We have a police customer for a six-wheeled bomb disposal robot with an arm, a gripper and a camera head, driven from a distance so that nobody walks up to the package. Plan on 20 a year. It has to pass a 720 mm doorway and weigh no more than 160 kg, because four people lift it over steps. It should drive at 0.6 m/s, climb a 15° van ramp and clear 80 mm rubble. The gripper must hold 15 kg and open to 200 mm, and reach from the floor ahead of the wheels up to 1.7 m. It must also lift 80 kg close in front of the wheels, to move a casualty or a heavy case.

They work in rain. They stock sealed 12 V, 35 Ah batteries, size U1 (195 × 130 × 160 mm), and charge at 24 V, so use those and make them quick to change. Control is by radio or by their 200 m six-pin cable. The operator has only video, and needs to see ahead, behind and into the gripper. The robot also fires their disruptors through 4 mm plugs, and neither software alone nor any single fault may cause a shot.

I want each one built for under €20,000, parts and labour. We're a welding and machining shop with two welders, and there's about €3,000 for tooling over the whole project, so nothing that needs expensive dies or patterns. Tell me early if a number on this list can't be had.

---

**What 80 kg and 15 kg do to a narrow machine**

The sling load is 80 × 9.81 = 785 N and the gripper load 147 N. With 80 kg hanging ahead of the wheels, tipping sets the limit before strength does. The heavy parts therefore go low in the hull, and the shoulder goes 390 mm behind the middle axle. The load hangs at most 740 mm ahead of that axle when a metre up, or 820 mm near the ground. The front tyres end at 532 mm.

**Main choices**

| Question | Chosen | Why the others lose |
|---|---|---|
| Wheel drive | One 150 W worm gearmotor and short chain per wheel | One motor a side must give 3 × 35 = 105 Nm peak, and one broken chain stops that side. The gearmotor directly on the wheel gives 11.5 Nm; the ramp needs 12.6 |
| Shoulder | Two 3 kN screw actuators | One gives 3 kN × 0.216 m = 648 Nm; about 1,040 is needed. The 84 Nm wrist type of gearmotor is far too small |
| Heavy lift | Eyes under the wrist cheeks | In the jaws, 785 N × 0.451 m = 354 Nm falls on the wrist; at the eyes it is 63 |
| Hull | Welded sheet | A casting needs patterns, which the tooling money doesn't cover |

**Six wheels that turn on the spot**

Each 13:24 chain raises 11.5 Nm to 21 Nm. Wheel speed is 244°/s, so the robot does 0.72 m/s on 340 mm tyres. Slots in the hull wall move each gearmotor 2 mm to fit the chain and 6 mm to take up wear.

The 25 mm axle runs in two 6005 bearings. If one wheel carries half of 240 kg, 1,177 N × 103 mm / 1,534 mm³ gives about 80 MPa. Housing, bearings, spacer, seal and axle go on as one cartridge.

**An arm whose levers suit its loads**

The lower link is a pair of trusses, 710 mm between pivots. The shoulder actuators push its cross beam, and two 4.5 kN ball-screw actuators run from that beam to the boom. The shoulder's lever grows from 98 mm leant back to 277 mm right down, where the reach is longest. The elbow's grows from 62 to 187 mm as it folds.

| Axis | Needed | Available |
|---|---|---|
| Wheel | 175 kg × 9.81 × sin 15° × 0.17 m / 6 = 12.6 Nm | 21 Nm, 35 peak |
| Shoulder, 80 kg a metre up | 785 × 1.13 = 887, about 1,040 Nm with the arm | 6 kN × 0.216 = 1,296 Nm |
| Shoulder, 15 kg at full reach | 147 × 2.27 = 334, about 660 Nm with the arm | 6 kN × 0.277 = 1,660 Nm |
| Elbow, 80 kg | 785 × 0.92 = 722, about 800 Nm with the boom | 9 kN × 0.154 = 1,386 Nm |
| Elbow, 15 kg, fully open | 147 × 1.6 = 235, about 360 Nm with the boom | 555 Nm |
| Extension, holding 80 kg | at most 785 N, and about 90 N of slide and hand | 1,000 N |
| Wrist | 147 × 0.451 = 66, about 76 Nm with the hand | 84 Nm |
| Roll | load up to 136 mm off centre | 20 Nm |
| Jaws | friction of 147 / (2 × 260) = 0.28 | padded vee |
| Pan, tilt | head and yoke of 45 N may lie at most 78 mm off axis; their real offset is to be worked out | 3.5 Nm |

The right foot locates the link between two flanged bushes. The left one floats 3.2 mm each way, so the welded frame's error doesn't bind the pivots.

The boom extends 300 mm by a 30 × 5 mm tube. If someone slings 80 kg with it run out, 785 N × 633 mm / 2,127 mm³ = 234 MPa, which S355 stands. A 3 mm wall would see 318 MPa.

**Materials and processes at 20 a year**

| Pieces | Material | Process |
|---|---|---|
| Hull skins, covers, boxes | 5052-H32 | Laser cut; many folded, hull and boxes welded |
| Beams, ledges, lugs, lower link | 6061-T6 | Sawn, laser cut or milled, then welded |
| Boom, rails, slide | S355, the cable tube S235 | Sawn, laser cut or turned, then welded |
| Clevises, wrist plates, hand blocks, camera yoke and cradle | 6061-T6 | Milled or laser cut, anodised |
| Fingers, finger links, roll wheel | 7075-T6 | Milled; laser cut; turned and hobbed |
| Axles; pivot pins | C45; 42CrMo4 | Turned; pins hardened and ground |
| Nose bush, crosshead | Phosphor bronze | Turned; milled |
| Piston ring, finger spacers | Acetal | Turned |
| Actuator boots | Natural rubber | Pressed in a two-part mould with a core |
| Seals | EPDM, sponge | Laser cut |

Welded seats are reamed in line after welding, so eyes and bushes needn't rely on the frame staying straight. The boots need the only mould.

Motors, actuators, wheels, chains, cameras and radios are bought. The €20,000 decides this: a worm gearbox or lift actuator of our own would cost design and machining time that 20 a year can't repay.

**Power, cables and the firing line**

Two U1 batteries in series give 24 V, with a 100 A fuse in the link between them. The main board sits in a gasketed tray in the nose, the arm board in a sealed box on the lower link. One trunk cable joins them. A loom loops round the elbow, a coiled lead stretches from 248 to 548 mm over the slide, and a slip ring feeds the endless roll.

A shot needs the key switch, stop button, safety toggle, arming relay and channel relay in series. The arming relay is worked by a held key, through its own receiver or its own pair in the cable, never by the controller.

**Building and changing batteries**

Weld and coat first. Then come axle cartridges, gearmotors, chains and wheels; batteries and boards; shoulder actuators, deck and boots; lower link, boom, wrist, hand and head; and last the boxes and covers. Cables go in along the way. With the lid off and the arm in its service pose, both batteries lift out to the right by their handles. The link fuse's cable comes off first.

**Check against the brief**

- Doorway 720 mm: met, 644 mm over the tyres with the camera head straight ahead. Panned sideways, the head sticks out further.
- Mass 160 kg: met, at about 130 to 140 kg.
- 0.6 m/s: met, 0.72.
- 15° ramp: torque met; stability to be tested.
- 80 mm rubble: met, 92 mm under the screw heads.
- 15 kg: torque met on every axis for a load centred in the jaws, the wrist having the least margin. With the load 136 mm off the roll axis, the roll drive's limit, the wrist needs 147 × 0.471 = 69, about 79 Nm with the hand, of its 84; that isn't shown until the hand is weighed. Grip on wet things is to be tested. With the link leant well back, the controller must limit the elbow.
- 200 mm opening: met, about 245.
- Floor to 1.7 m: met. The jaws touch the floor about 0.33 m ahead of the tyres and reach more than 1.9 m.
- 80 kg: tipping to be tested; torque met with the slide in. With it out, the link must lean back to where the actuators give 886 Nm, less than load and arm need, so the controller must allow such lifts only with the slide in.
- Rain: to be tested.
- Batteries, 24 V: met. Quick change: missed; six lid screws, three cable clips, two clamp screws and five terminal nuts come off. Lid and clamp need toggle latches and each battery a shrouded 100 A plug, with the cables led clear of the lid; the change is then to be timed.
- Radio and 200 m cable: radio and six-pin socket fitted; range to be tested.
- Views: met ahead and behind. Into the gripper: missed after a quarter turn of the hand one way, which puts the jaw motor in front of the claw camera. That camera must turn with the hand, on a slip ring with three more ways for its supply and picture; its clearance at the floor is to be worked out. Five cameras use four channels; boom and claw cameras share one.
- Firing: key switch and stop button are wired in series; the relay circuit and its fault behaviour are to be tested.
- 20 a year and €3,000 tooling: served by cut, folded and machined parts and a single mould; tooling not costed, so mould and fixtures are to be priced before release.
- €20,000: not costed; bought parts, material and hours have to be added up first. Bought drives, stock wheels and repeated parts serve it.

Trade-offs I accept: there is no suspension. Some gearmotor screws are reached only with the wheel off.

Not accepted: tipping protection depends on firmware still to be written. It must stop arm and wheels short of tipping, with 10° of tilt left to the front axle and 15° to the rear one, also when a sensor fails, and be proven with 15 and 80 kg, in tilt tests and in emergency stops from the highest speed it allows, before the arm is used. Shoulder and elbow have two potentiometers each, which can check each other. The inclinometer and the extension's potentiometer have no second, so how their failure is noticed has to be worked out.

Two collisions stay open too. With the shoulder right down, the boom meets the hull if the elbow folds too far; the controller must stop it short, by the potentiometers. Panned left and tilted up, the head's tail can hit the boom; pan and tilt report no angle, so their end switches must be set to narrower spans, still to be worked out.

Still missing from the model below:

- Tipping limit: holds up release of the whole robot.
- Claw camera on the hand: holds up release of wrist and hand.
- Battery latches and plugs: hold up release of the battery bay.
- Limits against the two collisions and against 80 kg lifts with the slide out: hold up release of arm and camera head.

design.py (build123d, millimetres) builds the pieces and their assembly, and ends with product, the parts list, where each made piece names the folder of its shop programs. Its other words: bodies: what moves as one, the first standing still; joins: how the copies of a body hold; joints: a tree, each at 0 in the pose drawn; stops: copies that meet at the end of a range; loops: pins that close a linkage; couples: gears, screws, belts and cables; followers: pushed along until they touch; rolls: how it runs on the floor; springs: their two ends; cables: drawn only; order: each copy with the way it comes from, and how far; show: about six seconds of the product at work; along: threaded on before the wire is fixed; carries: the load of its use; yearly: how many are made in a year; spec: the ratings, loads, sizes and flows of such a product; drives: what moves each axis; tools: tool points with their payload; harnesses: wires and cables with their ends, holds and runs, cut to length. Part 1 of 6:

FILE: design.py
"""Six-wheeled bomb disposal robot: chain-driven hull, two-link arm on screw actuators, sliding boom, wrist, claw and camera head."""
import contextlib
import functools
import math

from build123d import *


def sin(angle):
    return math.sin(math.radians(angle))


def cos(angle):
    return math.cos(math.radians(angle))


def tan(angle):
    return math.tan(math.radians(angle))


def raised(angle):
    return Rot(0, -angle, 0)


def point(frame, x=0, y=0, z=0):
    return (frame * Pos(x, y, z)).position


def way(frame, x, y, z):
    return point(frame, x, y, z) - frame.position


def slope(a, b):
    return math.degrees(math.atan2(b.Z - a.Z, b.X - a.X))


SIDES = (-1, 1)  # right, left
PITCH = {3: 0.5, 4: 0.7, 5: 0.8, 6: 1, 8: 1.25, 10: 1.5, 16: 2}  # ISO 261 coarse threads
CLEAR = {3: 3.4, 4: 4.5, 5: 5.5, 6: 6.6, 8: 9, 10: 11}  # ISO 273 medium holes
LEAD_IN, SEAT_GRIP = 0.5, 0.02  # the seats of axle and roll bearings are bored to N7
CLINCH_HOLE, TRIPOD_HOLE = 5.4, 7  # for an M4 clinch nut and a 1/4-20 camera screw

# Hull
HULL_HALF, HULL_TAIL, HULL_NOSE, HULL_BOTTOM, UPSTAND_TOP = 170, -445, 470, 95, 425
SIDE_T, PAN_T, PAN_R, COVER_T = 5, 4, 6, 3
GASKET_T, GASKET_WASHER = 1.5, (5.3, 10, 1)  # sponge, squeezed by a third onto ISO 7089 washers
INSIDE, FLOOR = HULL_HALF - SIDE_T, HULL_BOTTOM + PAN_T
KINK_X, KINK_Z, DECK_FALL, NOSE_FALL = 210, 335, 3, 15.5
WORLD = Location()
DECK = Pos(KINK_X, 0, KINK_Z) * raised(-DECK_FALL)
NOSE = Pos(KINK_X, 0, KINK_Z) * raised(-NOSE_FALL)
NOSE_TOP = KINK_Z - (HULL_NOSE - KINK_X) * tan(NOSE_FALL)
TAIL_TOP = KINK_Z + (KINK_X - HULL_TAIL) * tan(DECK_FALL)
DECK_L, NOSE_L, DECK_NOTCH = 570, 269, (12, 50)
LID_END, LID_LIP, FORE_DECK_L = -412, 14, 168  # between lid and fore deck the hull is an open, drained bay
LEDGE_W, LEDGE_T, KINK_GAP, NOSE_LEDGE_END = 20, 10, 2, 265.5
LEDGE_Y, KINK_LEDGE_X, FRONT_LEDGE_X = INSIDE - LEDGE_W / 2, KINK_GAP + LEDGE_W / 2, NOSE_LEDGE_END - LEDGE_W / 2
BEAM_X, BEAM_W, BEAM_T = -600, 100, 20
LID_SCREWS_X, DECK_SCREW_X, NOSE_SCREWS_X, KINK_SCREW_Y, END_SCREW_Y = (-520, -440), -150, (115, 218), 130, 76
LID_SCREWS = [(x, s * y) for s in SIDES for x, y in [*((x, LEDGE_Y) for x in LID_SCREWS_X), (LEDGE_W / 2 - DECK_L, END_SCREW_Y)]]
DECK_SCREWS = [(x, s * y) for s in SIDES for x, y in [(DECK_SCREW_X, LEDGE_Y), (-KINK_LEDGE_X, KINK_SCREW_Y)]]
NOSE_SCREWS = [(x, s * y) for s in SIDES for x, y in [*((x, LEDGE_Y) for x in NOSE_SCREWS_X), (KINK_LEDGE_X, KINK_SCREW_Y), (FRONT_LEDGE_X, END_SCREW_Y)]]
VIDEO_GLAND, VIDEO_CLIPS_X, TRUNK_CLIP, CHARGE_CLIPS = (-100, 130), (-400, -320, -235), (-436, -20), [(-540, 9), (-480, 9)]
TRUNK_D, LEAD_D, ELBOW_LEAD_D, HEAD_LOOM_D = 9, 5.6, 6.4, 5.5  # cables, where glands and clips grip them
MOUNT_W, MOUNT_H = 19, 4.5  # cable tie mounts
CLIP_REACH, CLIP_T = 11, 2.4  # from a clip's screw to its cable; its doubled strip
STOP_AT, TETHER_AT, CHARGE_AT = (-60, 318), (20, 318), (40, 396)  # y and z on the rear wall
EYE_AT, EYE_W, EYE_SCREWS, EARTH_AT = (119, 213), 30, ((-19, 19), (19, -19)), (148, 169)  # front camera, and the screw for an outside earthing lead
TRAY_SCREWS = [(s * 69 + dy, 161 + dz) for s in SIDES for dy in (-12, 12) for dz in (-15, 15)]
SIDE_HOLES = [(77, 313), (114, 324)]  # for accessories
DRAINS, DRAIN_D = [(x, s * 70) for x in (-110, 120, 275) for s in SIDES], 8

# Wheels and their drives
WHEEL_STEP, TYRE_R, TYRE_W, WHEEL_Y, LUGS = 362, 170, 124, 260, 15
CHAIN_Y, CHAIN_PITCH, CHAIN_LINKS, CHAIN_C, ROLLER_D, PINION_N, SPROCKET_N = 185, 12.7, 44, 160.39, 8.51, 13, 24  # ISO 606 08B-1
TOOTH_W, SPROCKET_L = 7.2, 28
STATIONS = {"rear": (-WHEEL_STEP, 32, -20), "middle": (0, 17, 180), "front": (WHEEL_STEP, 143, 4)}  # axle x, way to the pinion, way the motor lies
MOTOR_PCD, MOTOR_FLANGE_D, MOTOR_OFFSET, MOTOR_L, MOTOR_D, MOTOR_DEPTH = 75, 86, 38, 155, 63, 33
FIRST_MOTOR_SCREW = {"rear": 0, "middle": 0, "front": 60}  # three of the flange's six holes, which the chain leaves free for the key
CHAIN_SLACK, CHAIN_TAKE_UP = 2, 6  # the gearmotor's travel in its slots, for 2 % of wear
AXLE_D, COLLAR_D, AXLE_THREAD, HUB_END, AXLE_END = 25, 30, 16, 285, 312
KEY_W, KEY_H, KEY_L, KEY_Y, KEY_DEPTH = 8, 7, 80, 226, 4  # DIN 6885 A
BEARING_D, BEARING_W, INNER_BEARING_Y, OUTER_BEARING_Y = 47, 12, 106, 151  # 6005
BEARING_SEAT, AXLE_RELIEF, RELIEF_RAMP = BEARING_D - SEAT_GRIP, 0.4, 3
HOUSING_D, HOUSING_FLANGE_D, HOUSING_FLANGE_T, HOUSING_SPIGOT_D, HOUSING_PCD = 58, 84, 10, 56, 70
END_WASHER, HUB_WASHER = (6.4, 25, 2), (17, 34, 5)  # bore, diameter, thickness
GROOVE_25, GROOVE_12 = (23.9, 1.3), (11.5, 1.1)  # DIN 471 grooves: diameter, width

# Supply and electronics in the hull
BATTERY_L, BATTERY_W, BATTERY_H, BATTERY_X, BAR_W, BAR_L, BAR_SCREW_Y = 195, 130, 160, (-370, -216), 20, 160, 35  # size U1
BATTERY_PLAY, LINER_W = 2, 16  # sponge liners fill the play, and take up the cases' tolerance
BAR_X = [x + (BATTERY_W + BAR_W) / 2 + BATTERY_PLAY for x in BATTERY_X]
CLAMP_L, CLAMP_W, BATTERY_STOP_L, BATTERY_PAD = 80, 100, 200, (120, 60)
FUSE_X, CONTACTOR_X, BASE_SCREW_Y = -85, 45, 22
TRAY_X, TRAY_Z, TRAY_W, TRAY_R, TRAY_POST = 276, 130, 190, 4, 90
SPONGE_T, SPONGE_SET = 3, 2  # the gaskets of the electronics boxes, free and squeezed
BOARD_T, BOARD_HOLE, PANEL_PIN_HOLE, SHORT_POST = 1.6, 4.3, 1.5, 10
MAIN_L, MAIN_W, MAIN_HOLES = 170, 180, [(x, y) for x in (-70, 75) for y in (-78, 78)] + [(0, 0)]
MAIN = Pos(368, 0, TRAY_Z + COVER_T + SHORT_POST) * Rot(0, 0, 180)
TRAY_L, TRAY_H = HULL_NOSE - PAN_T - TRAY_X, COVER_T + SHORT_POST + BOARD_T + TRAY_POST - SPONGE_SET
TRAY = Pos(TRAY_X + TRAY_L / 2, 0, TRAY_Z)
TRAY_POSTS = [(p.X, p.Y) for p in (point(TRAY.inverse() * MAIN, *hole) for hole in MAIN_HOLES)]
ENTRY_HOLE = 16
REAR_ENTRIES = {"control": (-22, 164, 8), "plus": (8, 164, 7), "minus": (30, 164, 7), "trunk": (-22, 216, 9), "panel": (2, 216, 7), "charge": (26, 216, 5), "video": (50, 216, 5),
                **{f"{side} {what}": (s * y, z, 7) for s, side in zip(SIDES, ("right", "left")) for what, y, z in (("rear", 66, 178), ("middle", 66, 200), ("shoulder", 22, 190))}}  # y, z and cable
SIDE_ENTRIES = {"right front": (-1, 427, 218, 7), "left front": (1, 427, 218, 7), "camera": (1, 410, 190, 4)}  # side, x, z and cable

# Rails, on the deck's slope
RAIL_D, RAIL_WALL, RAIL_Y, RAIL_Z, RAIL_TAIL, RAIL_L = 22, 2, 295, 78, -692, 866
POST_W, POST_R, POST_X, POST_BOTTOM, FOOT_T, FOOT_SCREWS = 20, 4, (-658, -8), -34, 6, ((26, -30), (26, -54))
POST_Y = HULL_HALF + FOOT_T + POST_W / 2
COPE_SHORT = 6  # the arm's cope ends so far short of the rail's axis
FOOT_OUTLINE = [(-12, -2), (-12, -38), (16, -64), (36, -64), (36, -20), (12, -2)]
RADIO_L, RADIO_W, RADIO_H, RADIO_Y, RADIO_Z, RADIO_SCREW_Y = 90, 36, 155, 232, 64, 9
VIDEO_L, VIDEO_W, VIDEO_H, VIDEO = 185, 46, 76, Pos(-512, 107, 445)  # the left shoulder rod and the left leg swing past its two sides
VIDEO_SCREW_X, VIDEO_SCREW_Y, VIDEO_BOLT_DROP, VIDEO_LEG, VIDEO_BRACKET_W = 20, 12, 45, 57, 46
VIDEO_AERIAL_AT = (165, 0)

# Switch box
BOX_L, BOX_W, BOX_H, SHEET_T, SHEET_R, CORNER_GAP, SKIRT_GAP = 196, 230, 115, 2, 2, 0.5, 1
BOX = Pos(140, 0, 464)  # the middle of its top
BOX_POSTS, UPPER_POST, LOWER_POST = [(x, s * 35) for x in (-84, 58) for s in SIDES], 20, 80
PANEL = BOX * Pos(0, 0, -SHEET_T - UPPER_POST - BOARD_T)
SKID_TOP, SKID_T, SKID_ENDS = PANEL.position.Z - LOWER_POST - SHEET_T, 12, (48, 206)
PANEL_L, PANEL_W, PANEL_NOTCH, CABLE_HOLE_X, CABLE_HOLE_D = 184, 216, (30, 34), -20, 20
METER_D, KNOB_D, PILOT_D, TOGGLE_D, TERMINAL_D, AERIAL_D = 50, 18, 14, 12, 14, 16  # their threaded necks
BEZEL_D, NECK_FLAT, NECK_PLAY, PANEL_NUT_T = 56, 1, 0.4, 3
PANEL_PARTS = {  # diameter, pins, places
    "Meter": (METER_D, (-10, 10), [(35, -70), (35, 0), (35, 70)]),
    "Grip knob": (KNOB_D, (-5, 0, 5), [(-38, -80)]),
    "Pilot lamp": (PILOT_D, (-2.5, 2.5), [(-10, -60)]),
    "Toggle switch": (TOGGLE_D, (-2.5, 2.5), [(-63, -32), (-34, -35), (-14, -18)]),
    "Black terminal": (TERMINAL_D, (0,), [(-52, 44), (-52, 76), (-10, 28)]),
    "Red terminal": (TERMINAL_D, (0,), [(-10, 60)]),
    "Short aerial": (AERIAL_D, (0, 5), [(-73, -82)]),
}
PANEL_SEAL_T, PANEL_SEAL_GRIP = 2, 0.6
KEY_SWITCH_AT, KEY_SWITCH_D, SKIRT_SCREW_AT = (-2, -38), 19, (86, -96)  # the screw takes the key's lanyard
HANDLE_D, HANDLE_X, HANDLE_L, HANDLE_Y, HANDLE_H, HANDLE_R, HANDLE_STUD = 6, -64, 134, 102, 32, 12, 12
HANDLE_FEET = [(HANDLE_X + x, s * HANDLE_Y) for s in SIDES for x in (0, HANDLE_L)]

# Lower link: x from shoulder to elbow
SHOULDER_X, SHOULDER_Z, LINK_L, LINK_ANGLE = -603, 50, 710, 62
LOWER = Pos(point(DECK, SHOULDER_X, 0, SHOULDER_Z)) * raised(LINK_ANGLE)
LEG_Y, CHORD_W, CHORD_WALL, CHORD_FROM, CHORD_TO, FRONT_CHORD_Z, EYE_R, FOOT_R = 146, 25, 3, 110, 600, 12.5, 24, 20
FOOT_JOINT_Z, APEX_X, APEX_Z, HEAD_JOINT_Z, HORN_Z, HORN_X = 50, 336, 94, 39, 48, (672, 712)
CROSS_W, CROSS_WALL, CROSS_Z, TUBE_R = 50, 4, 50, 2
LUG_REACH, LUG_R, LUG_ROOT, LUG_T, LUG_GAP = 36, 16, 44, 6, 25.2
GUSSET_T, GUSSET_OUTLINE = 4, [(-46, 4), (46, 4), (60, 86), (0, 98), (-60, 86)]
PIVOT_D, PIVOT_PLAY, PIVOT_L, PIVOT_FLANGE_D, PIVOT_FLANGE_T, PIVOT_SCREW_X = 20, 0.04, 48, 45, 4, 17
BUSH_D, BUSH_L, BUSH_FLANGE_D, BUSH_FLANGE_T, END_PLAY = 26, 25, 32, 3, 0.2
LOCATING_BUSH_L = 15  # two in the right foot locate the arm; the left foot floats 3.2 each way, as the welded legs stray by 2
CLEVIS_L, CLEVIS_BASE, CLEVIS_SCREW_X = 86, 12, 32
CLEVIS_DOWEL_X, CLEVIS_DOWEL = 14, (6, 20)
CLEVIS_GAP = CHORD_W + 2 * (BUSH_FLANGE_T + END_PLAY)
PIN_D, PIN_PLAY, PIN_HOLE, PIN_HEAD_D, PIN_HEAD_T = 12, 0.04, 12.2, 18, 3
PIN_GRIP = LUG_GAP + 2 * LUG_T + 0.8  # with room for welding and paint
ELBOW_SHIM = (PIVOT_D + 0.1, 28, 1)  # DIN 988, picked to set the end play
JUNCTION_X, JUNCTION_L, JUNCTION_W, SHELF_T, SHELF_RIM, SHELF_BLOCK_Y, SHELF_BLOCK_L, TALL_POST = 302, 120, 200, 6, 2, 60, 40, 70
JUNCTION_H = SHORT_POST + BOARD_T + TALL_POST + SHEET_T - SPONGE_SET
SHELF = LOWER * Pos(JUNCTION_X, 0, CROSS_Z + CROSS_W / 2 + CHORD_W)
ARM_BOARD_X, ARM_BOARD_L, ARM_BOARD_W, ARM_BOARD_HOLES = 16, 76, 186, [(x, s * 87) for x in (-32, 32) for s in SIDES]
ARM_BOARD = SHELF * Pos(ARM_BOARD_X, 0, SHELF_T + SHORT_POST)
SHELF_GLAND_X, SHELF_GLANDS = -40, {"loom": (0, 16), "right": (-34, 12), "left": (34, 12)}  # y and thread
GLAND_PLATE_X, GLAND_PLATE_W, TRUNK_Y, TRUNK_Z, TRUNK_SLOT = SHEET_T + SKIRT_GAP - JUNCTION_L / 2, 44, -56, 56, 26

# Boom: x along the tube, from above the elbow
BOOM_ANGLE, BOOM_D, BOOM_WALL, BOOM_TAIL, BOOM_NOSE = 5, 40, 3, -227, 594
PLATFORM_T, PIVOT_TUBE_D, PIVOT_TUBE_WALL = 4, 35, 5
PLATFORM_Z = -BOOM_D / 2 - PLATFORM_T
ELBOW_Z = PLATFORM_Z - PIVOT_TUBE_D / 2
PIVOT_TUBE_HALF = LEG_Y - CLEVIS_GAP / 2 - ELBOW_SHIM[2]
BOOM = Pos(point(LOWER, LINK_L)) * raised(BOOM_ANGLE) * Pos(0, 0, -ELBOW_Z)
PLATFORM_OUTLINE = [(-10, -78), (256, -78), (290, -30), (345, -30), (345, 30), (290, 30), (256, 78), (150, 78), (106, 122), (-10, 122)]
LOOM_GLAND, LOOM_HOLE, GLAND_BRIDGE = (140, -26), 14, (30, 92)  # on a bridge under the inner ribs, a spanner turns the gland all round
RIB_EYE, RIB_START, RIB_END, RIB_DEPTH, RIB_R = (182, -105), 10, 250, 16, 14
FLANGE_T, TAIL_FLANGE, TAIL_SCREWS = 6, (62, 46), (46, 30)
CABLE_TUBE_D, CABLE_TUBE_WALL, CABLE_TUBE_FROM, CABLE_TUBE_TO, SOCKET_THREAD = 28, 1.5, 228, 516, 16
COIL_Z, SOCKET_L = (BOOM_D + CABLE_TUBE_D) / 2, 22
SOCKET_BACK, SOCKET_NECK, PLUG_FROM = FLANGE_T + 9, 10, PANEL_NUT_T + 1  # from the wall's face: the socket's solder cups, its neck, the plug's coupling ring
SOCKET_COLLAR_D, SOCKET_PCD = 19, 8
CAP_SPIGOT_D, CAP_SPIGOT_L, CAP_BORE, CAP_SCREW_BACK = CABLE_TUBE_D - 2 * CABLE_TUBE_WALL - 0.3, 12, 19.5, 7  # the cap draws out of the tube with its socket
TUBE_DRAIN_D, TUBE_DRAINS_X, TUBE_DRAIN_ANGLE, BUNG_L = 4, (CABLE_TUBE_FROM + 12, CABLE_TUBE_TO - 6), 45, 8
SLIDE_D, SLIDE_WALL, SLIDE_TAIL, SLIDE_NOSE, SLIDE_STROKE, GUIDE_X, GUIDE_SLOT, GUIDE_HOLE = 30, 5, 82, 804, 300, 100, 13.4, 8.2  # the wall bears the sling's load with the slide run out
GUIDE_OVERRUN = 4  # the slot runs on past both end switches
BOOM_DRAIN_X = BOOM_TAIL + 10  # rain from the guide slot runs out under the tail, clear of the flange's seam
RING_L, NOSE_BUSH_L, NOSE_BUSH_FLANGE, SLIDE_PLAY, BORE_PLAY = 40, 40, 3, 0.25, 0.4  # the tubes are used as drawn
BRACKET_X, BRACKET_L, BRACKET_W, BRACKET_H, BRACKET_PIVOT, BRACKET_SCREW_Y = 324, 44, 64, 58, 29, 14
BOOM_CAMERA_ENDS, BOOM_CAMERA_W, BOOM_CAMERA_H, BOOM_LENS_D = (-74, 25), BRACKET_W - 2 * SHEET_T, 46, 30  # from its pivot
FRAME_W, FRAME_H, FRAME_L, FRAME_RIM, THUMB_HEAD = 66, 52, 10, 5, (20, 4)  # the rectangular shade round its lens; DIN 653 thumb screws

# Actuators: x from the rear eye along the rod
LIFT_Y, LIFT_FOOT, LIFT_SHUT, LIFT_STROKE = 70, Vector(175, 0, FLOOR + CROSS_W / 2), 532, 360  # shut, the elbow actuators clear the switch box
LIFT_HEAD = point(LOWER, APEX_X - CROSS_W / 2 - LUG_REACH, 0, CROSS_Z)
LIFT = Pos(LIFT_FOOT) * raised(slope(LIFT_FOOT, LIFT_HEAD))
JACK_Y, JACK_SHUT, JACK_STROKE = 55, 302, 192
JACK_FOOT, JACK_HEAD = point(LOWER, APEX_X + CROSS_W / 2 + LUG_REACH, 0, CROSS_Z), point(BOOM, RIB_EYE[0], 0, RIB_EYE[1])
JACK = Pos(JACK_FOOT) * raised(slope(JACK_FOOT, JACK_HEAD))
ROD_D, COVER_TUBE_D, ROD_EYE_W, GEARCASE = 22, 32, 24, (18, 72)
PUSHER = BOOM * Pos(BOOM_TAIL - FLANGE_T - GEARCASE[1], 0, 0)
PUSHER_SHUT = GUIDE_X - BOOM_TAIL + FLANGE_T + GEARCASE[1]
ROD_SPIGOT_D, ROD_SPIGOT_BACK = SLIDE_D - 2 * SLIDE_WALL - SLIDE_PLAY, GUIDE_X - SLIDE_TAIL + 2  # the extension rod's end in the slide tube
BOOT_TOP, BOOT_L, BOOT_NECK, BOOT_CUFF, BOOT_WALL, WIPER_TOP = 441, 174, 18, 14, 2.5, 488
BOOT_FOOT, LIFT_TUBE_END = BOOT_TOP - BOOT_L, BOOT_TOP + 16
BOOT_SEAT_D, BREATHER_D, BREATHER_X = 52, 4, 320  # the actuator breathes into the boot, so that its stroke draws no water past the wiper
NECK_R, CUFF_R = COVER_TUBE_D / 2 + BOOT_WALL, BOOT_SEAT_D / 2 + BOOT_WALL
BOOT_ROWS = [(BOOT_CUFF, CUFF_R, CUFF_R, 0), (24, 37, 32, 6), (38, 45, 36, 11), (56, 47, 37, 13), (78, 41, 34, 12), (98, 32, 28, 9), (118, 25, 23, 6), (138, 21, 20, 2),
             (BOOT_L - BOOT_NECK, NECK_R, NECK_R, 0)]  # height, half depth, half width, sag toward the hull
WELT_R, WELT_ANGLES, CLIP_W = 3.5, (4, 20, 34, 40, 35, 22, 4), 12  # the welt up the boot's front swings so far to its side, row by row
WIPER_D, WIPER_L, WIPER_LIP, TUBE_SHORT = 35, 14, 2, 22  # the cap on an elbow actuator's cover tube, which ends so far short of the eye

# Wrist: x from the pitch axis toward the hand
WRIST_X, WRIST_HALF, WRIST_SCREWS, WRIST_PILOT_D, HEX_AF, CHEEK_T = 850, 26, (28, 40), 20, 17, 10
WRIST = BOOM * Pos(WRIST_X, 0, 0)
CHEEK_Y, CHEEK_R, CHEEK_HALF, CHEEK_SCREW_Z = WRIST_HALF + 1 + CHEEK_T / 2, 22, 28, 19
EAR_Y, EAR_W = 48, 10  # for the wrist's wires
SLING_AT, SLING_R, SLING_HOLE = (70, -38), 14, 12  # a lug under each cheek takes a shackle, clear of the roll motor
ROLL_X, ROLL_PLATE_T, ROLL_WEB, ROLL_CASE_T, ROLL_POCKET, ROLL_R, ROLL_LOBE_R = 110, 14, 6, 38, 26, 54, 30
MODULE, ROLL_PINION_N, ROLL_WHEEL_N, PINION_W, GEAR_W, BACKLASH = 1.5, 24, 56, 12, 20, 0.1
ROLL_C = MODULE * (ROLL_PINION_N + ROLL_WHEEL_N) / 2
ROLL_RIM_R, ROLL_DOWEL = 49.5, (4, 20)
ROLL_SCREWS = [(ROLL_RIM_R * cos(a), ROLL_RIM_R * sin(a)) for a in (50, 130, 230, 310)] + [(ROLL_C + 25.5, 0)]
ROLL_DOWELS = [(0, s * ROLL_RIM_R) for s in SIDES]
DOWEL_DEPTH, DOWEL_SLOT = ROLL_DOWEL[1] / 2 + 1, (ROLL_DOWEL[0] + 1, ROLL_DOWEL[0] + 0.03)  # one dowel places the case, the other turns it in a slot
CLAW_EYE_Z = 80  # the claw camera looks over the palm at the jaws
ROLL_BEARING_D, ROLL_BEARING_W, ROLL_MOTOR_PCD, ROLL_PILOT_D, ROLL_SHAFT_D, SLIP_RING_SCREW = 42, 9, 35, 25, 10, 26  # 6905
ROLL_SEAT = ROLL_BEARING_D - SEAT_GRIP
FRONT_BEARING_X, GEAR_SPACER_L = ROLL_X + ROLL_PLATE_T + ROLL_POCKET, 2.3
GEAR_X = FRONT_BEARING_X - GEAR_SPACER_L - GEAR_W
SPINDLE_D, SPINDLE_BORE, SPINDLE_TAIL, SPINDLE_NECK_D, SPINDLE_FLANGE_D, SPINDLE_FLANGE_T, SPINDLE_PCD = 25, 10, 114, 28.5, 50, 8, 38
ROLL_KEY_W, ROLL_KEY_L, ROLL_KEY_DEPTH, WHEEL_KEYWAY, PINION_KEYWAY = 8, 18, 4, (8, 15.8), (3, 6.4)  # DIN 6885 keys; keyways: width, top

# Hand: x from the spindle's flange, the jaws open along z
HAND_X = 172
HAND = WRIST * Pos(HAND_X, 0, 0) * Rot(90, 0, 0)
PALM_GAP, PALM_T, PALM_BASE_T, PALM_BASE_H, PALM_BASE_SCREW_Z, PALM_PILOT_D = 42, 4, 12, 60, 24, 16
SCREW_BLOCK_X, SCREW_BLOCK_T, SCREW_BLOCK_Z, BLOCK_SCREWS_Z, SCREW_ROOM = 60, 29, (-28, 42), (-22, 24), (20, 23)
FINGER_X, FINGER_Z, FINGER_L, FINGER_T, KNUCKLE_R, FINGER_LEVER, POST_D = 115, 48, 130, 12, 11, 30, 10
STAY_AT, STAY_R, TIP_R, TIP_HOLE = (-6, 26), 9, 7, 6.05  # from the finger to the link beside it, which keeps the jaw parallel
CROSSHEAD_HEEL, CROSSHEAD_L, CROSSHEAD_W, CROSSHEAD_CORE, TONGUE_W, TONGUE_PLAY = 7, 24, 32, 14, 10, 0.1
JAW_TRAVEL, DOWEL_D, LEVER_W, SLOT_RUN, FORK_R = 17, 6, 16, 2.5, 4.2  # when the pads meet, the crosshead has 2 left to squeeze them
TIP_BLOCK_X, TIP_BLOCK_T, TIP_BLOCK_H, TIP_SCREW_Z = FINGER_X + JAW_TRAVEL + CROSSHEAD_L - CROSSHEAD_HEEL, 12, 32, 10
SWITCH_AT, SWITCH_D, SWITCH_L, SWITCH_EAR = (19, 14), 8, 22, 14  # the end switch of the open jaws, in an ear of the tip block
PLUNGER_D, PLUNGER_TRAVEL, SWITCH_SET_BACK = 3, 1.5, 0.5  # the switch opens after 1, half a millimetre before the crosshead would meet the block
TONGUE_RUN = (SCREW_BLOCK_X + SCREW_BLOCK_T, TIP_BLOCK_X)
JAW_SWING = math.degrees(math.atan(JAW_TRAVEL / FINGER_LEVER))
FORK_ROOT, FORK_W = FINGER_LEVER - 0.3, DOWEL_D + 0.1
JAW_W, JAW_SEAT, JAW_TIP, VEE_X, VEE_HALF, VEE_ANGLE, PAD_L, PAD_T = 40, 10, 78, 34, 22, 20, 20, 4  # from the finger's pin
PAD_SEATS = [Pos(VEE_X + s * VEE_HALF, 0, -JAW_SEAT) * raised(-s * VEE_ANGLE) * Pos(-s * PAD_L / 2, 0, 0) for s in SIDES] + [Pos(JAW_TIP - PAD_L / 2, 0, -JAW_SEAT)]
FINGER_DIP = math.degrees(math.asin((FINGER_Z - JAW_SEAT - PAD_T) / FINGER_L))
LEVER_ANGLE = FINGER_DIP - JAW_SWING - 90
JAW_BUSH, TIP_BUSH, JAW_BEARING, JAW_WASHER = (8, 12, 6), (6, 10, 10), (8, 16, 5), (8.2, 16, 1)  # bore, diameter, length
JAW_COLLAR_D, JAW_SOCKET, JAW_SET_Z, WORM_BOSS_H = 18, 15.5, 9, 1
PALM_SCREWS = [(PALM_BASE_T / 2, s * PALM_BASE_SCREW_Z) for s in SIDES] + [(SCREW_BLOCK_X + SCREW_BLOCK_T / 2, z) for z in BLOCK_SCREWS_Z]
PALM_SCREWS += [(TIP_BLOCK_X + TIP_BLOCK_T / 2, s * TIP_SCREW_Z) for s in SIDES]
PALM_POSTS = [(FINGER_X + x, s * (FINGER_Z + z)) for x, z in ((0, 0), STAY_AT) for s in SIDES]

# Camera head
PAN_X, PAN_Y, HEAD_Z, HEAD_DIP = 40, 95, 37, 11.5
PAN = BOOM * Pos(PAN_X, PAN_Y, 0)
HEAD = PAN * Pos(0, 0, HEAD_Z) * raised(-HEAD_DIP)
WORM_L, WORM_W, WORM_H, WORM_END, WORM_SHAFT_D, WORM_BOSS_HOLE = 58, 40, 33, 18, 8, 14  # 58 x 40 worm gear motor, motor toward +x
WORM_HOLES = [(x, y) for x in (-13, 35) for y in (-15, 15)]
PAN_BLOCK_H, PAN_BEARING_D, PAN_BEARING_W, PAN_SPINDLE_D, PAN_FLANGE_D, PAN_FLANGE_T, PAN_PCD, PAN_SET_Z = 24, 26, 5, 17, 31, 6, 24, 9  # 6803
PAN_CAP_T, PAN_CAP_BORE, GROOVE_17 = 2, 23, (16.2, 1.1)  # a cap holds the 6803 in the block, and a circlip holds the spindle in the 6803
PAN_BEARING_Z, PAN_NECK_TOP, PAN_TOP = PAN_BLOCK_H - PAN_BEARING_W, PAN_BLOCK_H + PAN_CAP_T + 1, PAN_BLOCK_H + PAN_CAP_T + PAN_FLANGE_T
PAN_D_BORE_TOP, PAN_D_BORE, PAN_RELIEF_D = 12, WORM_SHAFT_D + 0.02, 9  # the spindle's D-bore takes the torque from the shaft's flat
PAN_FOOT_D, PAN_FOOT_BORE, PAN_FOOT_Z = 24, 15, 1.5  # 6802
PAN_BEARING_SEAT, PAN_FOOT_SEAT = PAN_BEARING_D - SEAT_GRIP / 2, PAN_FOOT_D - SEAT_GRIP / 2  # M7, for the thin rings
YOKE_Z, PAN_BEAM_L, PAN_BEAM_W, PAN_BEAM_H, PAN_BEAM_BEVEL, PAN_SCREW_SINK = 22, 164, 40, 25, 19, 10  # the beam swings over the boom, and the head's tail dips past its bevel
YOKE_BOLTS_X, YOKE_BOLT_Z = (-56, 35), YOKE_Z + PAN_BEAM_H / 2
YOKE_ARM_T, YOKE_ARM_EDGE, YOKE_ARM_HOLE = 20, 10, (-26, 50, 36)  # its lightening hole: x, y, diameter
STANDARD_T, STANDARD_ENDS, STANDARD_KNEE, STANDARD_RIM, STANDARD_WALL, STANDARD_SCREWS_X = 10, (-62, -30), 92, 5, 4, (-54, -38)
PAN_RISER_H = YOKE_Z + BOOM_D / 2 - PAN_TOP
TILT_X, TILT_Z, TILT_CHEEK_Y, TILT_CHEEK_W, TILT_CHEEK_T = -88, 105, 72, 40, 4  # the head tilts just above its centre of gravity, and is driven from its left side
TILT_AT, TILT_SEAT_Y = point(PAN.inverse() * HEAD, TILT_X, 0, TILT_Z), TILT_CHEEK_Y + PAN_TOP
TILT_SEAT = PAN * Pos(TILT_AT.X, TILT_SEAT_Y, TILT_AT.Z) * Rot(90, 0, 180)
STANDARD_Y = TILT_SEAT_Y + STANDARD_WALL - STANDARD_T
CRADLE_R, CRADLE_L, CRADLE_W = 108, 140, 100  # its underside is an arc about the tilt axis, which runs just clear of the beam
CRADLE_Y = TILT_CHEEK_Y - TILT_CHEEK_T - CRADLE_W / 2
CRADLE_POCKET, CRADLE_POCKET_Y, CRADLE_SCREWS, TRIPOD_ROOM = (68, 72, 21), 10, (84, 64), 12
TILT_CHEEK_L, TILT_SCREWS = 100, [(s * 11, -90) for s in SIDES]  # from the tilt axis
HOOD_W, HOOD_TAIL, HOOD_PEAK, HOOD_TOP, HOOD_BOTTOM, HOOD_CHIN = 130, -275, 54, 138, 42, ((-16, 42), (50, 88))
HOOD_SCREWS_X, HOOD_SCREW_Z = (-230, -146, -62), 60
HEAD_FLOOR, HEAD_TAIL, HEAD_CHIN, HEAD_FACE, WINDOW_D = 28, -240, -12, 22, 50
HOOD_GASKET_T, HOOD_GASKET_SET, HOOD_GASKET_W, LAMP_SEAL, LAMP_SEAL_T, LAMP_SEAL_SET = 6, 4, 10, (55, 28), 1, 0.8  # free and squeezed
HEAD_RIM, LAMP_Z = HOOD_TOP - SHEET_T - HOOD_GASKET_SET, HOOD_TOP + LAMP_SEAL_SET
ZOOM_X, RISER_L, RISER_W, RISER_H, LENS_Z, HEAD_GLAND_AT = -85, 50, 30, 35, 95, (30, 85)
CRADLE_TOP = HEAD_FLOOR - TILT_Z
LAMP_Y, INFRARED_Y, LAMP_SCREWS_X, LAMP_WIRE_X, LAMP_WIRE_D = -25, 36, (-36, 4), -16, 10

# Sockets of the boards: place and the nets of their pins
BRIDGE_SOCKET_Y, WHEEL_SOCKETS_X, LIFT_SOCKET_X, JACK_SOCKETS_X = 79, (18, 5, -8), -52, (-24, -11)
BRIDGE_STEP, BRIDGE_PAD_Y, DRIVER_X, DRIVER_ROWS, GAP_PAD, SENSOR_ROOM = 15, 62, 20, (-16, -2, 12), (24, 38), 5.5
MAIN_PADS = [(x + 1.5 * BRIDGE_STEP, s * BRIDGE_PAD_Y) for x in (max(WHEEL_SOCKETS_X) + SENSOR_ROOM, LIFT_SOCKET_X) for s in SIDES]  # gap pads lead the drivers' heat into tray and shelf
ARM_PADS = [(max(JACK_SOCKETS_X) + 1.5 * BRIDGE_STEP, BRIDGE_PAD_Y), *((s * DRIVER_X, DRIVER_ROWS[1]) for s in SIDES)]
BOOM_MOTORS = ("EXTEND", "PITCH", "ROLL", "JAW", "PAN", "TILT")
TRUNK_NETS = ["BUS_A", "BUS_B", "VIDEO_ZOOM", "GND", "VIDEO_ARM", "GND"]
ARMING_NETS = ["ARM_LINE", "ARM_RETURN"]  # the tether's arming pair, which passes the controller by
PANEL_NETS = ["KEY_FEED", "+24V_KEY", "GND", "AMPS_RIGHT", "AMPS_LEFT", "GRIP", "LIGHTS", "SLOW", "FIRE_1", "FIRE_2", "FIRE_3", "REMOTE", "STOP", *ARMING_NETS]
VIDEO_NETS = ["+12V", "GND", "BUS_A", "BUS_B", "VIDEO_ZOOM", "VIDEO_ARM", "VIDEO_FRONT", "VIDEO_OUT"]
CONTROL_NETS = ["BATTERY", "+24V_KEY", "STOP", "COIL", "BUS_A", "BUS_B", "VIDEO_OUT", "GND", *ARMING_NETS]
LOOM_NETS = [net for motors, others in ((BOOM_MOTORS[:3], ["+24V_LAMP", "SPOT", "+12V", "GND", "VIDEO_BOOM", "ZOOM"]), (BOOM_MOTORS[3:], ["+24V_LAMP", "INFRARED", "+12V", "GND", "VIDEO_ZOOM", "VIDEO_CLAW"]))
             for net in [f"{motor}_{pole}" for motor in motors for pole in "AB"] + others]
MAIN_SOCKETS = {"J1": (22, -8), "J2": (22, -30), "J3": (-14, 24), "J4": (-62, 30), "J5": (-30, -8), "J6": (-50, -32), "J7": (-73, -30), "J8": (-42, 30), "J9": (-10, -28)}  # plus, minus, control, trunk, panel, video, camera, arm supply, charge
ARM_SOCKETS = {"J1": (0, -62), "J2": (0, 8), "J5": (-20, -70), "J6": (-32, -62)}  # trunk, loom, supply, the extension's potentiometer
PANEL_SOCKETS = {"J1": (-26, 0), "J2": (12, -36)}  # main board, key switch


# Features that many pieces share
UP = (Align.CENTER, Align.CENTER, Align.MIN)
DOWN = (Align.CENTER, Align.CENTER, Align.MAX)
X, Y, Z = Vector(1, 0, 0), Vector(0, 1, 0), Vector(0, 0, 1)


def facing(x, y, z, out, along=None):
    """A place whose z points out of a face."""
    return Plane((x, y, z), x_dir=along or (Y if abs(Vector(out).X) > 0.9 else X), z_dir=out).location


def drilled(d, depth):
    Cylinder(d / 2, depth, align=DOWN, mode=Mode.SUBTRACT)


def tapped(d, depth):
    """A blind thread, drilled three pitches deeper."""
    drilled(d, depth)
    drilled(round(d - PITCH[d] + 0.01, 1), depth + 3 * PITCH[d])


def block(xs, ys, zs, mode=Mode.ADD):
    add(Solid.make_box(xs[1] - xs[0], ys[1] - ys[0], zs[1] - zs[0], Plane((xs[0], ys[0], zs[0]))), mode=mode)


def rod(d, start, end, mode=Mode.ADD):
    run = Vector(end) - Vector(start)
    add(Solid.make_cylinder(d / 2, run.length, Plane(start, z_dir=run)), mode=mode)


def outline(corners, plane=Plane.XY):
    """A face through corners (x, y) or rounded corners (x, y, radius)."""
    if sum(a[0] * b[1] - a[1] * b[0] for a, b in zip(corners, corners[1:] + corners[:1])) < 0:
        corners = corners[::-1]
    with BuildSketch(plane, mode=Mode.PRIVATE) as face:
        Polygon(*[c[:2] for c in corners], align=None)
        for c in corners:
            if len(c) == 3:
                fillet(face.vertices().sort_by_distance((c[0], c[1], 0))[0], c[2])
    return face.sketch


def folded(path, t, r, plane):
    """The section of a folded sheet whose outside follows path, turning left."""
    path = [Vector(p) for p in path]
    normals = [Z.cross(b - a).normalized() for a, b in zip(path, path[1:])]
    inner = [p + (m + n) * (t / (1 + m.dot(n))) for p, m, n in zip(path, normals[:1] + normals, normals + normals[-1:])]
    sides = [[(p.X, p.Y, radius) if 0 < k < len(path) - 1 else (p.X, p.Y) for k, p in enumerate(side)] for side, radius in ((path, r + t), (inner, r))]
    return outline(sides[0] + sides[1][::-1], plane)


def turned(profile, mode=Mode.ADD):
    """Revolves corners (diameter, z) about z."""
    revolve(outline([(c[0] / 2, *c[1:]) for c in profile], Plane.XZ), Axis.Z, mode=mode)


def tangent(centre, r, to, side):
    """Where a line from a point touches a circle."""
    run = Vector(to) - Vector(centre)
    spot = Vector(centre) + (run.normalized() * r).rotate(Axis.Z, side * math.degrees(math.acos(r / run.length)))
    return spot.X, spot.Y


def box_tube(w, wall, start, end, start_mitre=0, end_mitre=0, r=TUBE_R):
    """A square tube along x, its ends mitred toward z."""
    with BuildSketch(Plane.YZ.offset(start - w), mode=Mode.PRIVATE) as tube:
        RectangleRounded(w, w, r)
        RectangleRounded(w - 2 * wall, w - 2 * wall, r - wall, mode=Mode.SUBTRACT) if r > wall else Rectangle(w - 2 * wall, w - 2 * wall, mode=Mode.SUBTRACT)
    extrude(tube.sketch, end - start + 2 * w)
    extrude(outline([(start - w / 2 * tan(start_mitre), -w / 2), (end - w / 2 * tan(end_mitre), -w / 2), (end + w / 2 * tan(end_mitre), w / 2), (start + w / 2 * tan(start_mitre), w / 2)], Plane.XZ), w, both=True, mode=Mode.INTERSECT)


def folded_box(length, width, height, t=SHEET_T, r=SHEET_R):
    """A sheet with four walls folded up from z = 0; the corners are relieved and closed by the long walls."""
    bend = t + r
    for span, across, plane in ((length, width, Plane.XZ), (width, length, Plane.YZ)):
        extrude(folded([(-span / 2, height), (-span / 2, 0), (span / 2, 0), (span / 2, height)], t, r, plane), across / 2 - bend - 1, both=True)
    for s in SIDES:  # seams and reliefs are TIG welded shut before coating; the beads are left out
        block(sorted((s * length / 2, s * (length / 2 - t))), (-width / 2, width / 2), (bend + 1, height))
        block((t + CORNER_GAP - length / 2, length / 2 - t - CORNER_GAP), sorted((s * width / 2, s * (width / 2 - t))), (bend + 1, height))


def gear_face(teeth):
    """Involute teeth of 20 degrees, one of them on +x."""
    r = MODULE * teeth / 2
    base, root, tip = r * cos(20), r - 1.25 * MODULE, r + MODULE

    def flank(radius, side, turn):
        roll = math.acos(min(base / radius, 1))
        half = (math.pi * MODULE / 2 - BACKLASH) / (2 * r) + tan(20) - math.radians(20) - math.tan(roll) + roll
        return Vector(radius, 0).rotate(Axis.Z, turn + side * math.degrees(half))

    edges, low = [], max(base, root)
    for k in range(teeth):
        turn = 360 * k / teeth
        for s in SIDES:
            edges.append(Edge.make_three_point_arc(*(flank(v, s, turn) for v in (low, r, tip))))
            if low > root:
                edges.append(Edge.make_line(flank(root, s, turn), flank(low, s, turn)))
        edges.append(Edge.make_three_point_arc(*(flank(tip, s, turn) for s in (-1, 0, 1))))
        edges.append(Edge.make_line(flank(root, 1, turn), flank(root, -1, turn + 360 / teeth)))
    face = Face(Wire(edges))
    return face if face.normal_at().Z > 0 else -face


def pinion_centre(station):
    x, angle, _ = STATIONS[station]
    return x + CHAIN_C * cos(angle), TYRE_R + CHAIN_C * sin(angle)


def motor_screws(station):
    (x, z), lie = pinion_centre(station), STATIONS[station][2] + FIRST_MOTOR_SCREW[station]
    return [(x + MOTOR_PCD / 2 * cos(lie + a), z + MOTOR_PCD / 2 * sin(lie + a)) for a in (0, 120, 240)]


def circle_of(pcd, count, first):
    return [(pcd / 2 * cos(first + 360 * k / count), pcd / 2 * sin(first + 360 * k / count)) for k in range(count)]


def grid(length, width):
    return [(a * length / 2, b * width / 2) for a in SIDES for b in SIDES]


# Hull
def make_hull_pan():
    with BuildPart() as pan:
        extrude(folded([(HULL_TAIL, UPSTAND_TOP), (HULL_TAIL, HULL_BOTTOM), (HULL_NOSE, HULL_BOTTOM), (HULL_NOSE, NOSE_TOP)], PAN_T, PAN_R, Plane.XZ), INSIDE, both=True)
        with BuildSketch(Plane.YZ.offset(HULL_NOSE)):
            with Locations(*TRAY_SCREWS):
                Circle(CLEAR[4] / 2)
            with Locations(EARTH_AT):
                Circle(CLEAR[6] / 2)
            with Locations(EYE_AT):
                RectangleRounded(EYE_W, EYE_W, 3)
                with Locations(*EYE_SCREWS):
                    Circle(CLEAR[4] / 2)
        extrude(amount=-PAN_T, mode=Mode.SUBTRACT)
        with BuildSketch(Plane.YZ.offset(HULL_TAIL)):
            with Locations(STOP_AT, TETHER_AT):
                Circle(22.3 / 2)  # IEC 60947-5-1 panel hole
            with Locations(CHARGE_AT, *[(VIDEO.position.Y + s * VIDEO_SCREW_Y, VIDEO.position.Z - VIDEO_BOLT_DROP) for s in SIDES]):
                Circle(CLEAR[6] / 2)
        extrude(amount=PAN_T, mode=Mode.SUBTRACT)
        with BuildSketch(Plane.XY.offset(HULL_BOTTOM)):
            with Locations(*DRAINS):
                Circle(DRAIN_D / 2)
            with Locations(*[(x, s * BASE_SCREW_Y) for x in (FUSE_X, CONTACTOR_X) for s in SIDES]):
                Circle(CLEAR[5] / 2)
        extrude(amount=PAN_T, mode=Mode.SUBTRACT)
    return pan.part


def make_hull_side():
    with BuildPart() as side:
        extrude(outline([(HULL_TAIL, HULL_BOTTOM, PAN_R + PAN_T), (HULL_NOSE, HULL_BOTTOM, PAN_R + PAN_T), (HULL_NOSE, NOSE_TOP), (KINK_X, KINK_Z), (HULL_TAIL, TAIL_TOP)]), SIDE_T)
        with BuildSketch():
            for station, (x, angle, _) in STATIONS.items():
                with Locations((x, TYRE_R)):
                    Circle(HOUSING_SPIGOT_D / 2 + 0.2)
                    with Locations(*circle_of(HOUSING_PCD, 4, 45)):
                        Circle(CLEAR[6] / 2)
                for spots, width in (([pinion_centre(station)], 20), (motor_screws(station), CLEAR[6])):  # the slots tension the chain
                    with Locations(*[Pos(*spot) * Rot(0, 0, angle) * Pos((CHAIN_TAKE_UP - CHAIN_SLACK) / 2, 0) for spot in spots]):
                        SlotCenterToCenter(CHAIN_SLACK + CHAIN_TAKE_UP, width)
            for post, toward in zip(POST_X, (1, -1)):
                with Locations(*[(p.X, p.Z) for p in (point(DECK, post + toward * x, 0, z) for x, z in FOOT_SCREWS)]):
                    Circle(CLEAR[6] / 2)
            with Locations(*SIDE_HOLES):
                Circle(CLEAR[6] / 2)
        extrude(amount=SIDE_T, mode=Mode.SUBTRACT)
    return side.part


def make_shoulder_beam():
    with BuildPart() as beam:
        Box(BEAM_W, 2 * INSIDE, BEAM_T, align=DOWN)
        with Locations(*[(SHOULDER_X - BEAM_X + x, y) for x, y in grid(2 * CLEVIS_SCREW_X, 2 * LEG_Y)]):
            drilled(10, BEAM_T)
        with Locations(*[(SHOULDER_X - BEAM_X + x, y) for x, y in grid(2 * CLEVIS_DOWEL_X, 2 * LEG_Y)]):
            drilled(CLEVIS_DOWEL[0], BEAM_T)
        with Locations(*[(LEDGE_W / 2 - DECK_L - BEAM_X, s * END_SCREW_Y) for s in SIDES]):
            tapped(5, 10)
    return beam.part


def ledge(start, end, screws):
    with BuildPart() as bar:
        block((start, end), (-LEDGE_W / 2, LEDGE_W / 2), (-LEDGE_T, 0))
        with Locations(*[(x, 0) for x in screws]):
            drilled(5, LEDGE_T)
    return bar.part


def make_deck_ledge():
    with BuildPart() as bar:
        add(ledge(BEAM_X + BEAM_W / 2, -KINK_GAP, (*LID_SCREWS_X, DECK_SCREW_X)))
        with Locations(*[(x, 0) for x in VIDEO_CLIPS_X]):
            drilled(4, LEDGE_T)
    return bar.part


def make_nose_ledge():
    return ledge(KINK_GAP, NOSE_LEDGE_END, NOSE_SCREWS_X)


def make_kink_ledge():
    return ledge(LEDGE_W - INSIDE, INSIDE - LEDGE_W, (-KINK_SCREW_Y, KINK_SCREW_Y))


def make_front_ledge():
    return ledge(LEDGE_W - INSIDE, INSIDE - LEDGE_W, (-END_SCREW_Y, END_SCREW_Y))


def cross_tube(half):
    with BuildPart() as beam:
        box_tube(CROSS_W, CROSS_WALL, -half, half)
        with Locations((0, 0, CROSS_W / 2)):
            drilled(4, CROSS_WALL)  # vent for welding
    return beam.part


def make_anchor_beam():
    return cross_tube(INSIDE)

def make_actuator_lug():
    root = [(LUG_REACH, s * LUG_ROOT / 2) for s in SIDES]
    with BuildPart() as lug:
        with BuildSketch():
            Circle(LUG_R)
            add(outline([tangent((0, 0), LUG_R, root[0], -1), *root, tangent((0, 0), LUG_R, root[1], 1)]))
            Circle(PIN_HOLE / 2, mode=Mode.SUBTRACT)
        extrude(amount=LUG_T)
    return lug.part


def make_battery_bar():
    with BuildPart() as bar:
        Box(BAR_W, BAR_L, BAR_W, align=DOWN)
        with Locations(*[(0, s * BAR_SCREW_Y) for s in SIDES]):
            drilled(8, BAR_W)
    return bar.part


def make_battery_stop():
    with BuildPart() as stop:
        Box(BATTERY_STOP_L, LEDGE_T, LEDGE_W, align=UP)
    return stop.part


def make_battery_pad():
    with BuildPart() as pad:
        with BuildSketch():
            RectangleRounded(*BATTERY_PAD, 6)
        extrude(amount=PAN_R)
    return pad.part


def make_battery_liner():
    with BuildPart() as liner:
        with BuildSketch():
            RectangleRounded(BAR_L, LINER_W, 2)
        extrude(amount=BATTERY_PLAY)
    return liner.part


def make_battery_clamp():
    with BuildPart() as clamp:
        with BuildSketch():
            RectangleRounded(CLAMP_L, CLAMP_W, 8)
            with Locations(*[(0, s * BAR_SCREW_Y) for s in SIDES]):
                Circle(CLEAR[8] / 2, mode=Mode.SUBTRACT)
        extrude(amount=SIDE_T)
    return clamp.part


ENTRIES = {name: (facing(TRAY_X, y, z, -X), d) for name, (y, z, d) in REAR_ENTRIES.items()} | {name: (facing(x, s * TRAY_W / 2, z, Y * s), d) for name, (s, x, z, d) in SIDE_ENTRIES.items()}


def make_board_tray():
    """With its lid, a sealed box for the main board in the drained hull."""
    with BuildPart() as tray:
        folded_box(TRAY_L, TRAY_W, TRAY_H, COVER_T, TRAY_R)
        with Locations(*[facing(TRAY_L / 2, y, z - TRAY_Z, X) for y, z in TRAY_SCREWS], *[(x, y, COVER_T) for x, y in TRAY_POSTS]):
            drilled(CLINCH_HOLE, COVER_T)
        with Locations(*[TRAY.inverse() * place for place, _ in ENTRIES.values()]):
            drilled(ENTRY_HOLE, COVER_T)
    return tray.part


def tray_top():
    with BuildSketch(mode=Mode.PRIVATE) as face:
        with Locations((-SHELF_RIM, 0)):
            RectangleRounded(TRAY_L + 2 * SHELF_RIM - 1, TRAY_W + 1, 2)
    return face.sketch


def make_tray_lid():
    with BuildPart() as lid:
        extrude(tray_top(), COVER_T)
        with Locations(*TRAY_POSTS[:4]):
            Hole(CLEAR[4] / 2)
    return lid.part


def make_tray_gasket():
    with BuildPart() as frame:
        extrude(tray_top(), SPONGE_T)
        with BuildSketch():
            RectangleRounded(TRAY_L - 12, TRAY_W - 12, 2)
        extrude(amount=SPONGE_T, mode=Mode.SUBTRACT)
    return frame.part


def make_battery_lid():
    """Its front edge is folded down, and the cables run over the fold."""
    with BuildPart() as lid:
        extrude(folded([(LID_END, -LID_LIP), (LID_END, COVER_T), (-DECK_L, COVER_T)], COVER_T, TRAY_R, Plane.XZ), INSIDE - LEDGE_W - 2, both=True)
        block((-DECK_L, LID_END - COVER_T - TRAY_R - 2), (-HULL_HALF, HULL_HALF), (0, COVER_T))
        with BuildSketch():
            with Locations(*LID_SCREWS):
                Circle(CLEAR[5] / 2)
            with Locations(TRUNK_CLIP, *CHARGE_CLIPS):
                Circle(CLINCH_HOLE / 2)
            with Locations(*[(-DECK_L, s * HULL_HALF) for s in SIDES]):  # round the clevises
                RectangleRounded(2 * DECK_NOTCH[0], 2 * DECK_NOTCH[1], 3)
        extrude(amount=COVER_T, mode=Mode.SUBTRACT)
    return lid.part


def make_deck_cover():
    with BuildPart() as cover:
        with BuildSketch():
            RectangleRounded(FORE_DECK_L, 2 * HULL_HALF, 2, align=(Align.MAX, Align.CENTER))
            with Locations(*DECK_SCREWS):
                Circle(CLEAR[5] / 2, mode=Mode.SUBTRACT)
            for at, d in ((VIDEO_GLAND, 12.3), ((BOX.position.X + CABLE_HOLE_X - KINK_X, 0), CABLE_HOLE_D)):
                with Locations(at):
                    Circle(d / 2, mode=Mode.SUBTRACT)
        extrude(amount=COVER_T)
    return cover.part


def make_nose_cover():
    with BuildPart() as cover:
        with BuildSketch():
            RectangleRounded(NOSE_L, 2 * HULL_HALF, 2, align=(Align.MIN, Align.CENTER))
            with Locations(*NOSE_SCREWS):
                Circle(CLEAR[5] / 2, mode=Mode.SUBTRACT)
        extrude(amount=COVER_T)
    return cover.part


def make_nose_gasket():
    """It keeps drips out of the nose."""
    with BuildPart() as frame:
        with BuildSketch():
            with Locations((NOSE_L / 2, 0)):
                Rectangle(NOSE_L - 2, 2 * HULL_HALF - 2)
                RectangleRounded(NOSE_L - 2 * (LEDGE_W + KINK_GAP), 2 * (INSIDE - LEDGE_W), 4, mode=Mode.SUBTRACT)
            with Locations(*NOSE_SCREWS):
                Circle(GASKET_WASHER[1] / 2, mode=Mode.SUBTRACT)
        extrude(amount=GASKET_T)
    return frame.part


def make_video_bracket():
    wall = HULL_TAIL - VIDEO.position.X
    with BuildPart() as bracket:
        extrude(folded([(wall, -VIDEO_LEG), (wall, 0), (0, 0)], PAN_T, PAN_R, Plane.XZ), VIDEO_BRACKET_W / 2, both=True)
        with Locations(*[facing(wall, s * VIDEO_SCREW_Y, -VIDEO_BOLT_DROP, X) for s in SIDES]):
            drilled(CLEAR[6], PAN_T)
        with Locations(*[(VIDEO_SCREW_X, s * VIDEO_SCREW_Y) for s in SIDES]):
            drilled(CLEAR[5], PAN_T)
    return bracket.part


# Axles: z is the distance from the hull's middle
def make_axle_housing():
    c, flange, relief = LEAD_IN, INSIDE - HOUSING_FLANGE_T, BEARING_D - 5
    with BuildPart() as housing:
        turned([(BEARING_D + 2 * c, INNER_BEARING_Y), (HOUSING_D - 2 * c, INNER_BEARING_Y), (HOUSING_D, INNER_BEARING_Y + c), (HOUSING_D, flange), (HOUSING_FLANGE_D, flange),
                (HOUSING_FLANGE_D, INSIDE), (HOUSING_SPIGOT_D, INSIDE), (HOUSING_SPIGOT_D, HULL_HALF - c), (HOUSING_SPIGOT_D - 2 * c, HULL_HALF), (BEARING_D + 2 * c, HULL_HALF),
                (BEARING_SEAT, HULL_HALF - c), (BEARING_SEAT, OUTER_BEARING_Y), (relief, OUTER_BEARING_Y), (relief, INNER_BEARING_Y + BEARING_W), (BEARING_SEAT, INNER_BEARING_Y + BEARING_W), (BEARING_SEAT, INNER_BEARING_Y + c)])
        with Locations(*[(x, y, INSIDE) for x, y in circle_of(HOUSING_PCD, 4, 45)]):
            drilled(6, HOUSING_FLANGE_T)
    return housing.part


SPACER_ENDS = (INNER_BEARING_Y + BEARING_W, OUTER_BEARING_Y)
AXLE_WAIST = [(AXLE_D, SPACER_ENDS[0] + 2), (AXLE_D - AXLE_RELIEF, SPACER_ENDS[0] + 2 + RELIEF_RAMP), (AXLE_D - AXLE_RELIEF, SPACER_ENDS[1] - 2 - RELIEF_RAMP), (AXLE_D, SPACER_ENDS[1] - 2)]


def make_axle_spacer():
    """Between the inner rings, it leads the press's force past the balls."""
    return sleeve(AXLE_D + 0.2, COLLAR_D, SPACER_ENDS[1] - SPACER_ENDS[0])


def make_axle():
    tail, collar, shoulder, (groove, slot) = INNER_BEARING_Y - 4, (OUTER_BEARING_Y + BEARING_W, CHAIN_Y - TOOTH_W / 2), HUB_END - 3, GROOVE_25
    with BuildPart() as axle:
        turned([(0, tail), (AXLE_D - 1, tail), (AXLE_D, tail + LEAD_IN), (AXLE_D, INNER_BEARING_Y - slot), (groove, INNER_BEARING_Y - slot), (groove, INNER_BEARING_Y), (AXLE_D, INNER_BEARING_Y),
                *AXLE_WAIST, (AXLE_D, collar[0]), (COLLAR_D - 1, collar[0]), (COLLAR_D, collar[0] + 1), (COLLAR_D, collar[1]), (AXLE_D, collar[1]), (AXLE_D, shoulder - 1), (AXLE_D - 2, shoulder),
                (AXLE_THREAD, shoulder), (AXLE_THREAD, AXLE_END - 1.5), (AXLE_THREAD - 3, AXLE_END), (0, AXLE_END)])
        with BuildSketch(Plane(facing(AXLE_D / 2, 0, KEY_Y, X, Z))):
            SlotOverall(KEY_L, KEY_W)
        extrude(amount=-KEY_DEPTH, mode=Mode.SUBTRACT)
    return axle.part
